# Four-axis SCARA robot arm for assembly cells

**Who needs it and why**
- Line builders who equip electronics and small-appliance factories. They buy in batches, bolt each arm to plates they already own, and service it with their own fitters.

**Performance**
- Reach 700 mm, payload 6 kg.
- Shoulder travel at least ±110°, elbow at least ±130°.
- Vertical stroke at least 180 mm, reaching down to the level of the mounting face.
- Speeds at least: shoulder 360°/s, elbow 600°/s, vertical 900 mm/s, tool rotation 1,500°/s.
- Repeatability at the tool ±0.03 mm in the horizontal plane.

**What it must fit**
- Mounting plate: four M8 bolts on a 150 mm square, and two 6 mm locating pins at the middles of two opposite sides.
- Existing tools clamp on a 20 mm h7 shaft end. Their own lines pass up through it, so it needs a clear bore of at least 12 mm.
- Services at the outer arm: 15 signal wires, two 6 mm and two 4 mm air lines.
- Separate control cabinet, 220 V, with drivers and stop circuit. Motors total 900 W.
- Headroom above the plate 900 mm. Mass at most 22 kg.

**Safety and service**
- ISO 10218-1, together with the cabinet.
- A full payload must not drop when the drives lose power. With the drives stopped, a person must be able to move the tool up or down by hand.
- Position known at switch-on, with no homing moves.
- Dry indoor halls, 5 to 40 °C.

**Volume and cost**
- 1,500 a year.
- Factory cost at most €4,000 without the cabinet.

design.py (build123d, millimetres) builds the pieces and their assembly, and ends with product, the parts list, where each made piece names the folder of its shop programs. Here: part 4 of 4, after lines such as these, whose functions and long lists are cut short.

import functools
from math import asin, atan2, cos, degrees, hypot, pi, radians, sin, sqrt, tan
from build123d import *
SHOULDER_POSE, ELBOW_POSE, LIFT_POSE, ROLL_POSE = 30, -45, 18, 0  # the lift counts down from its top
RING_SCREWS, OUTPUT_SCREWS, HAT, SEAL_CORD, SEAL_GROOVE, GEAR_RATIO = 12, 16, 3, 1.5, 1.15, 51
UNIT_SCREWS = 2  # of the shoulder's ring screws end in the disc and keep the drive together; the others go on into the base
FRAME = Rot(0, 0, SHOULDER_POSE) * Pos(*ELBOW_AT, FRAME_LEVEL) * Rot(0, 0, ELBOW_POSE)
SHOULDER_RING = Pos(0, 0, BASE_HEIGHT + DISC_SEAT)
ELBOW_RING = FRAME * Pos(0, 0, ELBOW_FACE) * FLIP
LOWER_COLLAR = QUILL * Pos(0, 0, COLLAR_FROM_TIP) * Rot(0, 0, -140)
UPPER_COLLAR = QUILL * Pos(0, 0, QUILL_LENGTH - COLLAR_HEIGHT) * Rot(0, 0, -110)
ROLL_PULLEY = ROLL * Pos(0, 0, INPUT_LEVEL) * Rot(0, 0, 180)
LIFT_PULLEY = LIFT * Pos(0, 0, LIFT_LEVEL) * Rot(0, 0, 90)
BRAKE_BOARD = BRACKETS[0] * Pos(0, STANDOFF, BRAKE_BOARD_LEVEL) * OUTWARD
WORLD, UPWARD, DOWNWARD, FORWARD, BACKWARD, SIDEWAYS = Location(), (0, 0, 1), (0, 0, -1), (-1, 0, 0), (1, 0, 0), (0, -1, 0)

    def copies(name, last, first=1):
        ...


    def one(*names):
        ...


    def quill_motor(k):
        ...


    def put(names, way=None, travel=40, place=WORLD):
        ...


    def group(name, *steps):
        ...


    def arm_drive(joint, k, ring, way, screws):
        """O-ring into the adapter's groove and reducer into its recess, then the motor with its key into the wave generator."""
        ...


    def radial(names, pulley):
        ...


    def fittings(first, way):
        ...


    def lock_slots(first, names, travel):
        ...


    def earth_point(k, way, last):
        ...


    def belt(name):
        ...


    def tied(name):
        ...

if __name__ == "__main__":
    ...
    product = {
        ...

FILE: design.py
        # The harness is drawn through the cover's window, glands and conduit with its plugs on; the slit bushes then go round it, and it is plugged in before cover and rear panel close; its steps are left out
        # Each belt goes on with its unit slid toward the quill; a spring balance on a cord round the unit pulls it taut while the slots' screws are tightened: roll output 230 N, then roll input 80 N, lift 80 N.
        "order": [
            put(["Base-1"]), put(["Disc dowel-1"], UPWARD), *earth_point(2, UPWARD, "Earth screw, thread lock-1"),
            group("shoulder drive", put(["Shoulder disc-1"]), *arm_drive("Shoulder", 1, SHOULDER_RING, UPWARD, UNIT_SCREWS)),
            put(["@shoulder drive"], UPWARD, 140), put(copies("Disc screw", RING_SCREWS - UNIT_SCREWS), UPWARD, 50), put(["Floor plate-1"], DOWNWARD), put(copies("Floor screw, thread lock", 4), DOWNWARD),
            put(copies("Stop screw", 2), UPWARD), put(["Base gland-1"], UPWARD), put(["Shoulder output O-ring-1"], UPWARD),
            group("inner arm", put(["Inner arm-1"]), put(["Stop screw-3"], DOWNWARD), put(["Stop buffer-1"], DOWNWARD), put(["Stop screw-4"], UPWARD), put(["Stop buffer-2"], UPWARD)),
            put(["@inner arm"], UPWARD, 60), put(copies("Shoulder output screw", OUTPUT_SCREWS), UPWARD), put(["Access cap-1"], UPWARD),
            group(
                "outer arm", put(["Outer arm frame-1"]),
                group("elbow drive", put(["Elbow adapter-1"]), *arm_drive("Elbow", 2, ELBOW_RING, DOWNWARD, RING_SCREWS)),
                put(["@elbow drive"], UPWARD, 90), put(copies("Adapter screw", 6), UPWARD, 60), put(["Stop dowel-1"], DOWNWARD), put(["Elbow stop-1"], DOWNWARD), put(copies("Elbow stop screw", 2), DOWNWARD),
                put(one("Spline nut", "Spline nut bearing"), UPWARD, 100), put(copies("Nut flange screw", 6), UPWARD, 60), put(["Spline pulley-1"], UPWARD), put(copies("Pulley screw", 6), UPWARD), put(["Quill buffer-1"], DOWNWARD),
                group("middle unit", put(["Bearing carrier-1"]),
                      group("pinion", put(["Middle pulley shaft-1"]), *[put(names, way) for k, way in ((1, DOWNWARD), (2, UPWARD)) for names in ([f"Small pulley flange-{k}"], [f"Bearing outer ring-{k}", f"Bearing inner ring-{k}"])],
                            put(["Pulley key-1"], BACKWARD, 15, FRAME)),
                      put(["@pinion"], UPWARD, 70), put(["Circlip-1"], UPWARD), put(["Middle pulley-1"], DOWNWARD), put(["End washer-1"], DOWNWARD), put(["End screw, thread lock-1"], DOWNWARD)),
                put(["@middle unit"], UPWARD, 80), belt("Roll output belt"), *lock_slots(1, copies("Carrier screw", 4), 60),
                group("roll unit", put(["Roll motor plate-1"]), put(quill_motor(1), UPWARD), put(copies("Small motor screw", 4), UPWARD, 130),
                      group("roll pulley", put(["Roll motor pulley-1"]), put(["Small pulley flange-3"], DOWNWARD), put(["Small pulley flange-4"], UPWARD)), put(["@roll pulley"], DOWNWARD), *radial(copies("Set screw, thread lock", 2), ROLL_PULLEY)),
                put(["@roll unit"], UPWARD, 80), belt("Roll input belt"), *lock_slots(5, copies("Plate screw", 4), 60),

                group("lift unit", put(["Lift motor plate-1"]), put(quill_motor(2), UPWARD), put(copies("Small motor screw", 8, 5), UPWARD, 130),
                      group("lift pulley", put(["Lift motor pulley-1"]), put(["Large pulley flange-1"], DOWNWARD), put(["Large pulley flange-2"], UPWARD)), put(["@lift pulley"], DOWNWARD), *radial(copies("Set screw, thread lock", 4, 3), LIFT_PULLEY)),
                put(["@lift unit"], UPWARD, 110), belt("Lift belt"),
                group("quill unit", put(one("Quill", "Ball screw nut", "Ball screw nut bearing")), put(["Nut pedestal-1"], UPWARD, 260), put(copies("Nut flange screw", 12, 7), DOWNWARD),
                      put(["Screw pulley-1"], DOWNWARD, 180), put(copies("Pulley screw", 12, 7), DOWNWARD), put(["Quill buffer-2"], UPWARD, 220)),
                put(["@quill unit"], UPWARD, 180), put(copies("Pedestal screw", 4), UPWARD), *lock_slots(9, copies("Plate screw", 8, 5), 40), *earth_point(3, UPWARD, "Earth screw, thread lock-2"),
                put(["Lower housing-1"], DOWNWARD, 120), put(copies("Housing screw, locking patch", 4), DOWNWARD),
                group("board bracket", put(["Panel bracket-1"]), put(copies("Standoff", 8, 5), DOWNWARD, 15, BRAKE_BOARD), put(["Long edging-1"], UPWARD, 15, BRAKE_BOARD)),
                group("plain bracket", put(["Panel bracket-2"]), put(["Long edging-2"], DOWNWARD, 15, BRAKE_BOARD)),
                put(["@board bracket"], UPWARD), put(["@plain bracket"], UPWARD), put(copies("Bracket screw, thread lock", 4), UPWARD, 20),
                put(["Brake release board-1"], UPWARD, 20, BRAKE_BOARD), put(copies("Board screw", 8, 5), UPWARD, 20, BRAKE_BOARD),
                group("user panel", put(["User panel-1"]), put(copies("Clinch nut", 9, 6), DOWNWARD, 10), put(copies("Clinch nut", 11, 10), (0, -1, 0), 10, FRAME), put(copies("Clinch nut", 13, 12), (0, 1, 0), 10, FRAME),
                      put(["Arm gland-1"], UPWARD), put(["Gland nut-1"], DOWNWARD), put(["Harness bush-2"], DOWNWARD, 15), tied("Cable tie-2"),
                      put(["Power lamp-1"], UPWARD), put(["Lamp nut-1"], DOWNWARD), put(["Brake release button-1"], UPWARD), put(["Button nut-1"], DOWNWARD),
                      *fittings(3, UPWARD), put(["User socket-2"], UPWARD), put(copies("Jack screw", 4, 3), UPWARD), put(copies("Jack nut", 4, 3), DOWNWARD, 15)),
                put(["@user panel"], UPWARD), put(copies("User panel screw, thread lock", 2), (0, 1, 0), 20, FRAME), put(copies("User panel screw, thread lock", 4, 3), (0, -1, 0), 20, FRAME),
                put(["Main cover-1"], UPWARD, 250), put(copies("Cover foot screw, locking patch", 4), UPWARD, 160), put(copies("Cover top screw, locking patch", 4), UPWARD),
                put(["Stop collar-1"], DOWNWARD, 60), put(["Collar screw-1"], (0, 1, 0), 30, LOWER_COLLAR), put(["Stop collar-2"], UPWARD),
                put(["Snap ring-1"], UPWARD, 15), put(["Collar screw-2"], (0, 1, 0), 30, UPPER_COLLAR),  # the loose collar is slid down while the ring goes on, and then drawn up over it
            ),
            put(["Elbow output O-ring-1"], UPWARD), put(["@outer arm"], UPWARD, 60), put(copies("Elbow output screw", OUTPUT_SCREWS), DOWNWARD, 60), put(["Access cap-2"], DOWNWARD),
            {"put": ["Harness bush-1"], "path": [[0, 0, -25], [60, 0, 0]]}, tied("Cable tie-1"),
            group("rear panel", put(["Rear panel-1"]), put(copies("Clinch nut", 5) + copies("Door nut", 4), FORWARD, 10), put(copies("Standoff", 4), BACKWARD, 15), *fittings(1, BACKWARD),
                  put(["Robot connector-1"], BACKWARD), put(copies("Connector screw", 4), BACKWARD), put(["Earth stud, thread lock-1"], BACKWARD), *earth_point(1, FORWARD, "Earth nut-1"),
                  put(["User socket-1"], BACKWARD), put(copies("Jack screw", 2), BACKWARD), put(copies("Jack nut", 2), FORWARD, 15),
                  put(["Encoder battery board-1"], FORWARD), put(copies("Board screw", 4), FORWARD)),
            put(["@rear panel"], BACKWARD), put(copies("Rear panel screw, thread lock", 6), BACKWARD),
            put(["Battery holder-1"], BACKWARD), put(copies("Holder screw, locking patch", 2), BACKWARD), put(["Encoder backup cell-1"], BACKWARD), put(["Battery door-1"], BACKWARD), put(copies("Door screw, thread lock", 2), BACKWARD),
        ],
        "show": [
            {"move": {"shoulder": 25, "elbow": 70, "lift": LIFT_POSE}, "seconds": 0.9}, {"move": {"lift": -125}, "seconds": 0.6}, {"move": {"lift": LIFT_POSE}, "seconds": 0.6},
            {"move": {"shoulder": -75, "elbow": -40, "roll": 360}, "seconds": 1.5}, {"move": {"lift": -125}, "seconds": 0.6}, {"move": {"lift": LIFT_POSE}, "seconds": 0.6},
            {"move": {"shoulder": 0, "elbow": 0, "roll": 0, "lift": 0}, "seconds": 1.2},
        ],
        "stands": False,
        "mounted": ["Base-1"],  # by the user's four M8 bolts
        "spec": {"grams": 18500, "volts": 220, "watts": 900, "mates": [["Base-1", "holes 150"]]},
    }
